We supply small cleanrooms where staff etch, clean and rinse 4-inch silicon wafers by hand, a few at a time, in beakers.
They need a wafer dipping basket with a handle.

1. It holds four SEMI M1 wafers: 100 ±0.5 mm diameter, 0.525 or 0.625 mm thick, with one flat of 32.5 ±2.5 mm. They go in and out with tweezers, and a wafer offered 0.8 mm off line must still find its place.
2. It touches only the outer 5 mm of a wafer. Wafers never touch each other, and stay at least 3 mm from the vessel floor and from the handle.
3. It works in hydrofluoric acid, buffered oxide etch, hot phosphoric acid and ultrapure water, from 20 to 180 °C. It sinks unaided in liquid of density 1.7.
4. Liquid reaches both faces of every wafer, and no puddles come out with the basket.
5. The loaded basket goes into a plastic beaker with 130 mm clear inside diameter.
6. The handle reaches at least 150 mm above the wafers.
7. Loaded, it weighs no more than 420 g, for one gloved hand.
8. It survives a straight 15 N pull on the handle at any bath temperature, in case it catches.
9. It stands unaided, empty or loaded, on a surface tilted 10°.
10. Every surface can be reached by a cleaning soak, without tools.
11. We need 300 a year, in small lots. The maker is a plastics machining shop with no moulds.

The designer's answer:

**What the baths and the hand demand**

Four wafers 0.625 mm thick weigh 4 × 4.9 cm³ × 2.33 g/cm³ = 46 g, or about 0.5 N. The wafers hardly load the basket. The governing cases are the 15 N pull, the softness of any plastic at 180 °C, and the off-centre weight if the handle stands beside the wafers.

The baths settle the material first.

| Material | Result |
|---|---|
| Fused quartz | dissolved by hydrofluoric acid |
| Polypropylene | floats, and melts below 180 °C |
| PVDF | limited to about 150 °C |
| PFA | suitable, but its advantage is moulding, which this shop lacks |
| PTFE | resists every bath, bears 260 °C, density about 2.2 |

PTFE it is, for cradle and handle alike. A metal screw or insert would contaminate the bath.

**Which way the wafers stand, and where the hand goes**

| Choice | Alternative | Why it loses |
|---|---|---|
| Wafers on edge | Flat in a stack | each lifts liquid out on its face: a 1 mm film is nearly 8 ml |
| Guided low down | Walls up to the wafer's middle | the wafer is widest there, so keeping 3 mm behind the slots takes a block 111 mm long; with 22 mm more height that adds about 30 cm³, or 66 g, and the loaded basket passes 420 g |
| One rod beside the row | Bail with a leg beyond each end of the wafers | leaves each leg at most (130 − 100.5) / 2 − 3 = 11.7 mm with no play in the beaker, and needs a crossbar and more joints that trap acid |
| One rod beside the row | Rod in the middle of the row | balances better, but stands among the wafers where the tweezers work, and needs a bridge across the drain |

The basket is therefore a slotted cradle, 104 × 62.5 × 33.5 mm, with an upright rod on a ledge at one side. Its widest diagonal is across the full-length part, √(104² + 52²) = 116 mm. The ledge's outer corners are clipped by 10.5 mm, which keeps them inside that circle.

**A seat that suits every wafer**

A round hollow of R46 crosses the cradle and leaves a wall at each end. Four slots run down both walls. If their floors were R50, a 100.5 mm wafer would perch on the slot ends. The floors are R60 instead, with their centres offset so that a 100 mm wafer touches each wall at one place, 45° from the plumb line. The rim then clears the slot ends by about 0.5 mm, and the wafer centres itself with its lowest point 5.5 mm above the underside.

The slots are 4.3 to 5 mm deep and cover at most 4.5 mm of a normally seated wafer.

**Lean sets the pitch**

The slots are 1.5 mm wide. A 0.525 mm wafer has 0.975 mm of play over about 23.4 mm of guided height, so it leans up to 2.4°. At its top edge that moves it 3.5 mm off centre. Two wafers leaning together use up 7 mm, so the usual cassette pitch of 4.76 mm would let them touch. A pitch of 9.5 mm leaves 9.5 − 0.5 − 7.0 = 2.0 mm. With 2 mm slots they would touch even at this pitch.

Narrow slots are hard to find with tweezers, so the lips flare by 0.5 mm at 45° to a 2.5 mm mouth. A 0.625 mm wafer may then arrive (2.5 − 0.625) / 2 = 0.94 mm off line.

**Letting the liquid in and out**

A 42 × 37 mm window goes through the floor. Every slot falls towards it and opens into it, at a slope of 28° at the window's edge. The window runs 1 mm into the ledge, so no lip is left at the end of the hollow. A rail 5.5 mm wide joins the walls on the far side. The hollow is open at both sides above the rail and ledge, so liquid also passes between the wafers from there.

**A plastic thread in a 12 mm ledge**

The handle screws in, so it comes off by hand for soaking. The hole goes right through, since a blind one would carry acid to the next bath.

The cradle and wafers hang to one side of the rod: 2.0 N × 24.6 mm + 0.45 N × 30.5 mm = 63 N·mm. I allow 6 MPa in PTFE at room temperature and about 2 MPa at 180 °C. If the joint has gone slack, an M8 root of 6.5 mm would see 63 / 27 = 2.3 MPa, which is too much. M12 × 1.5, with a root of about 10.1 mm, sees 63 / 101 = 0.6 MPa.

The ledge gives 7.5 mm of full thread, five turns, with 4 mm of material on each side of the hole. The top 3 mm of the hole is plain and takes a plain shank of 11.95 mm, which steadies the rod and leaves no relief groove to weaken the stud or hold liquid. An R0.4 fillet joins shank and shoulder, and a 12.8 mm countersink clears it.

Hand tightening to 0.5 N·m, with friction of 0.1, gives 500 / 1.6 = about 310 N of preload. That is 310 / 80 = 3.9 MPa of tension in the root and 310 / 72 = 4.3 MPa under the shoulder. The clamped shoulder takes the moment and its friction resists unscrewing, but only in cool baths: both stresses are about twice the 2 MPa allowed at 180 °C, so the clamp creeps slack there. The joint needs an all-PTFE lock against unscrewing, removable by hand, which isn't in the model yet.

The rod is 16 mm, which gives the M12 stud its shoulder. A 20 mm rod would add 67 g and take the loaded basket to about 443 g. At 270 mm long it ends 176 mm above the wafers.

**How each piece is made**

| Piece | Material | Process | What it asks of the shape |
|---|---|---|---|
| Cradle | PTFE | milled from sintered plate in four set-ups | round window corners (R4.5), through hole, hollow open to the side, slots of a saw's width |
| Handle | PTFE | stock rod, turned at each end close to the collet | stock diameter, short stud, lead chamfer |

PTFE does not flow when molten, so cutting from stock suits 300 a year. A slitting saw cuts both walls' slots in one set-up, so facing slots line up. The lips are flared last, which removes the saw's burr. Clamping must be light, and the thin rod must not overhang far from the collet. The thicker foot that need 8 calls for means wider bar, turned down in short steps close to the collet with the free end steadied. Nothing is bought except plate and rod, and the rubber feet for need 9.

**Putting it together**

1. Deburr with a blade and clean both pieces apart; grit would embed in the surface.
2. Stand the cradle on a clean, flat bench.
3. Screw the handle down by hand until its shoulder seats. The stud ends 0.5 mm inside the underside, so the basket does not rock.
4. Try it with four dummy wafers, then rinse, dry and bag it.

**Check against the brief**

| Need | Verdict |
|---|---|
| 1. Four wafers, 0.8 mm off line | met: 0.94 mm |
| 2. Outer 5 mm only | met: 4.5 mm, and under 5 mm with a flat resting on a slot floor |
| 2. Wafers apart | met: 2.0 mm as drawn; an estimated 0.7 mm with all sizes at the worst of ±0.13 mm |
| 2. 3 mm to floor and handle | met: over 4.5 mm to the floor, 4.4 mm to the handle with the wafer leaning |
| 3. Baths, 180 °C | met by the PTFE; the rubber for the feet is still to be proved |
| 3. Sinks at density 1.7 | met: about 330 g against 149 cm³ × 1.7 = 253 g displaced |
| 4. Flow and draining | open paths and sloping slots; to be tested |
| 5. 130 mm beaker | met: 116 mm |
| 6. 150 mm above the wafers | met: 176 mm |
| 7. 420 g loaded | met: 330 + 46 = 376 g |
| 8. 15 N pull | in line with the rod at 20 °C, met: 15 / 80 = 0.2 MPa on top of the preload. To be tested at 180 °C. Missed if a far corner of the cradle catches while the joint is slack: 15 N × 74 mm = 1,110 N·mm puts 1,110 / 101 = 11 MPa on the root, over its 10 MPa yield. The stud, its ledge and the rod, chiefly at its foot, must be thickened until a slack joint bears this within the 2 MPa allowed at 180 °C; the sizes have to be worked out, within the 44 g left (feet and lock included), the beaker room and the 3 mm between wafer and handle |
| 9. 10° tilt | missed on a smooth surface: it does not tip (empty, the centre of mass is 61 mm up and 25 mm inside the nearest edge, so it tips at about 22°), but with friction of 0.1 it slides from about 6°. It needs feet of a grippier acid-proof rubber, such as perfluoroelastomer, tested wet for friction above tan 10° = 0.18, removable by hand for soaking, and of a grade proved in every bath up to 180 °C, since hydrofluoric acid attacks some fillers |
| 10. Soak cleaning | met: the handle unscrews by hand and there are no blind holes |
| 11. 300 a year, no moulds | met: all cut from stock |

PTFE creeps, so the handle must be tightened again after hot baths. That doesn't keep it from unscrewing during one, so the lock is still needed.

The trade-offs I accept:

- The offset load makes the basket tilt if the rod is held loosely.
- The thread keeps a trace of liquid until it is unscrewed, so each basket should serve one chemistry.
- A wafer whose flat lies on a slot floor sits slightly low and off centre. Load with the flat up or down.

**A stud that can give way and a base that slides**

The rod is for lifting, not levering. With the cradle caught and the shoulder slack, about 3.7 N sideways at the rod's top brings the root to its 10 MPa yield, and about a third of that does so at 180 °C. The thicker stud must therefore outlast the rod, which may bend but must not drop the cradle into acid.

The model that follows still has the M12 stud, no lock and the bare PTFE underside. All three changes hold up its release: a failed joint can splash acid, and a basket wet with it can slide off a bench.

design.py (build123d, millimetres) builds the pieces and their assembly, and ends with product, the parts list, where each made piece names the folder of its shop programs. Its other words: bodies: what moves as one, the first standing still; order: each copy with the way it comes from, and how far; carries: the load of its use; yearly: how many are made in a year; spec: the ratings, loads, sizes and flows of such a product.

FILE: design.py
"""PTFE dipping basket: four 100 mm wafers stand on edge in a slotted cradle with a screwed-in handle."""
from math import cos, radians, sin

from build123d import *


WAFER_D = 100  # SEMI M1, 0.525 or 0.625 thick

# Cradle: x from the rail's side toward the ledge, y from the middle, z from the underside
LENGTH = 104
WIDTH = 62.5
HEIGHT = 33.5
WALL_WIDTH = 41.5
LEDGE_HEIGHT = 12
LEDGE_CLIP = 10.5
RAIL_WIDTH = 5.5
RAIL_HEIGHT = 10
HOLLOW_R = 46
AXIS_Z = RAIL_HEIGHT + HOLLOW_R
WINDOW_WIDTH = 37
WINDOW_LENGTH = 42
WINDOW_R = 4.5
WINDOW_X = RAIL_WIDTH + WINDOW_WIDTH / 2

SLOTS = 4
SLOT_FIRST = 7.8
SLOT_PITCH = 9.5
SLOT_WIDTH = 1.5
SLOT_FLARE = 0.5  # 45 degree lead-in on both lips
SLOT_XS = [SLOT_FIRST + i * SLOT_PITCH for i in range(SLOTS)]

# Slot floors: flatter than the SEMI M1 wafer's rim, so that it rests halfway up each wall, clear of the edges
FLOOR_R = 60
SEAT_ANGLE = 45  # from the plumb line
WAFER_Z = 55.5  # centre of a seated wafer
FLOOR_Y = (FLOOR_R - WAFER_D / 2) * sin(radians(SEAT_ANGLE))
FLOOR_Z = (FLOOR_R - WAFER_D / 2) * cos(radians(SEAT_ANGLE)) + WAFER_Z

# Handle: z from the shoulder that seats on the ledge
HANDLE_X = 52.5
HANDLE_D = 16
HANDLE_LENGTH = 270
HANDLE_CHAMFER = 0.5
THREAD_D, THREAD_PITCH = 12, 1.5
STUD_LENGTH = LEDGE_HEIGHT - 0.5
STUD_CHAMFER = 1
SHANK_D = THREAD_D - 0.05
SHANK_LENGTH = 3  # the thread runs out here, and the hole is plain as deep
SHANK_FILLET = 0.4
COUNTERSINK_D = 12.8  # clears the fillet


def make_cradle():
    with BuildPart() as cradle:
        # Floor with the ledge's clipped corners, and the block of the walls
        with BuildSketch() as outline:
            Rectangle(WIDTH, LENGTH, align=(Align.MIN, Align.CENTER))
            chamfer(outline.vertices().group_by(Axis.X)[-1], LEDGE_CLIP)
        extrude(amount=LEDGE_HEIGHT)
        with BuildSketch():
            Rectangle(WALL_WIDTH, LENGTH, align=(Align.MIN, Align.CENTER))
        extrude(amount=HEIGHT)

        # Hollow
        with BuildSketch(Plane.YZ), Locations((0, AXIS_Z)):
            Circle(HOLLOW_R)
        extrude(amount=WALL_WIDTH, mode=Mode.SUBTRACT)

        # Wafer slots and their flared lips
        with BuildSketch(*[Plane.YZ.offset(x) for x in SLOT_XS]):
            with Locations((-FLOOR_Y, FLOOR_Z)):
                Circle(FLOOR_R)
            mirror(about=Plane.YZ, mode=Mode.INTERSECT)
        extrude(amount=SLOT_WIDTH / 2, both=True, mode=Mode.SUBTRACT)
        with BuildSketch(Plane.XY.offset(AXIS_Z)), Locations([(x, HOLLOW_R) for x in SLOT_XS]):
            RegularPolygon(SLOT_WIDTH / 2 + SLOT_FLARE, 4)
        revolve(axis=Axis((0, 0, AXIS_Z), (1, 0, 0)), mode=Mode.SUBTRACT)

        # Drain window
        with BuildSketch(), Locations((WINDOW_X, 0)):
            RectangleRounded(WINDOW_WIDTH, WINDOW_LENGTH, WINDOW_R)
        extrude(amount=HEIGHT, mode=Mode.SUBTRACT)

        # Tapped hole for the handle, countersunk at both mouths
        with Locations(Pos(HANDLE_X, 0, LEDGE_HEIGHT), Pos(HANDLE_X, 0, 0) * Rot(180, 0, 0)):
            CounterSinkHole(THREAD_D / 2, COUNTERSINK_D / 2, LEDGE_HEIGHT, 90)
    return cradle.part


def make_handle():
    with BuildPart() as handle:
        with BuildSketch():
            Circle(HANDLE_D / 2)
        extrude(amount=HANDLE_LENGTH)
        chamfer(handle.edges().sort_by(Axis.Z)[-1], HANDLE_CHAMFER)

        # Threaded stud; its shank fills the mouth of the hole and steadies the rod
        with BuildSketch():
            Circle(SHANK_D / 2)
        extrude(amount=-SHANK_LENGTH)
        fillet(handle.edges().filter_by_position(Axis.Z, 0, 0).sort_by(SortBy.RADIUS)[0], SHANK_FILLET)
        with BuildSketch(Plane.XY.offset(-STUD_LENGTH)):
            Circle(THREAD_D / 2)
        extrude(amount=STUD_LENGTH - SHANK_LENGTH)
        chamfer(handle.edges().sort_by(Axis.Z)[0], STUD_CHAMFER)
    return handle.part


if __name__ == "__main__":
    cradle, handle = make_cradle(), make_handle()
    assembly = Compound(children=[
        Location((0, 0, 0)) * cradle,  # Cradle-1
        Location((HANDLE_X, 0, LEDGE_HEIGHT)) * handle,  # Handle-1
    ])

THREAD = {"d": THREAD_D, "pitch": THREAD_PITCH}
product = {
    "name": "PTFE wafer basket with handle",
    "yearly": 300,
    "pieces": {
        "Cradle": {"folder": "cradle", "material": "PTFE", "finish": "white plastic",
                   "threads": [{"male": False, **THREAD, "from": [HANDLE_X, 0, LEDGE_HEIGHT - SHANK_LENGTH],
                                "to": [HANDLE_X, 0, 0]}]},
        "Handle": {"folder": "handle", "material": "PTFE", "finish": "white plastic",
                   "threads": [{"male": True, **THREAD, "from": [0, 0, -STUD_LENGTH], "to": [0, 0, -SHANK_LENGTH]}]},
    },
    "bodies": {"basket": ["Cradle-1", "Handle-1"]},
    "order": [{"put": ["Cradle-1"]},
              {"put": ["Handle-1"], "from": [0, 0, 1], "travel": HEIGHT}],  # screwed in by hand to its shoulder
    "carries": [{"on": ["Cradle-1"], "newtons": 0.5}],  # four silicon wafers
    "spec": {
        "size": [WIDTH, LENGTH, LEDGE_HEIGHT + HANDLE_LENGTH],
        "grams": 330,
        "wafer": WAFER_D,
        "mates": [["Cradle-1", f"wafer slots {WAFER_D}"]],  # four slots for SEMI M1 wafers, loaded by hand
        "wetted": ["Cradle-1", "Handle-1"],
        "meets": ["HF", "buffered oxide etch", "hot phosphoric acid", "ultrapure water"],
        "range_c": [20, 180],
        "loads": [{"on": "Handle-1", "newtons": 15, "way": [0, 0, 1]}],  # a pull of four times the loaded weight
    },
}
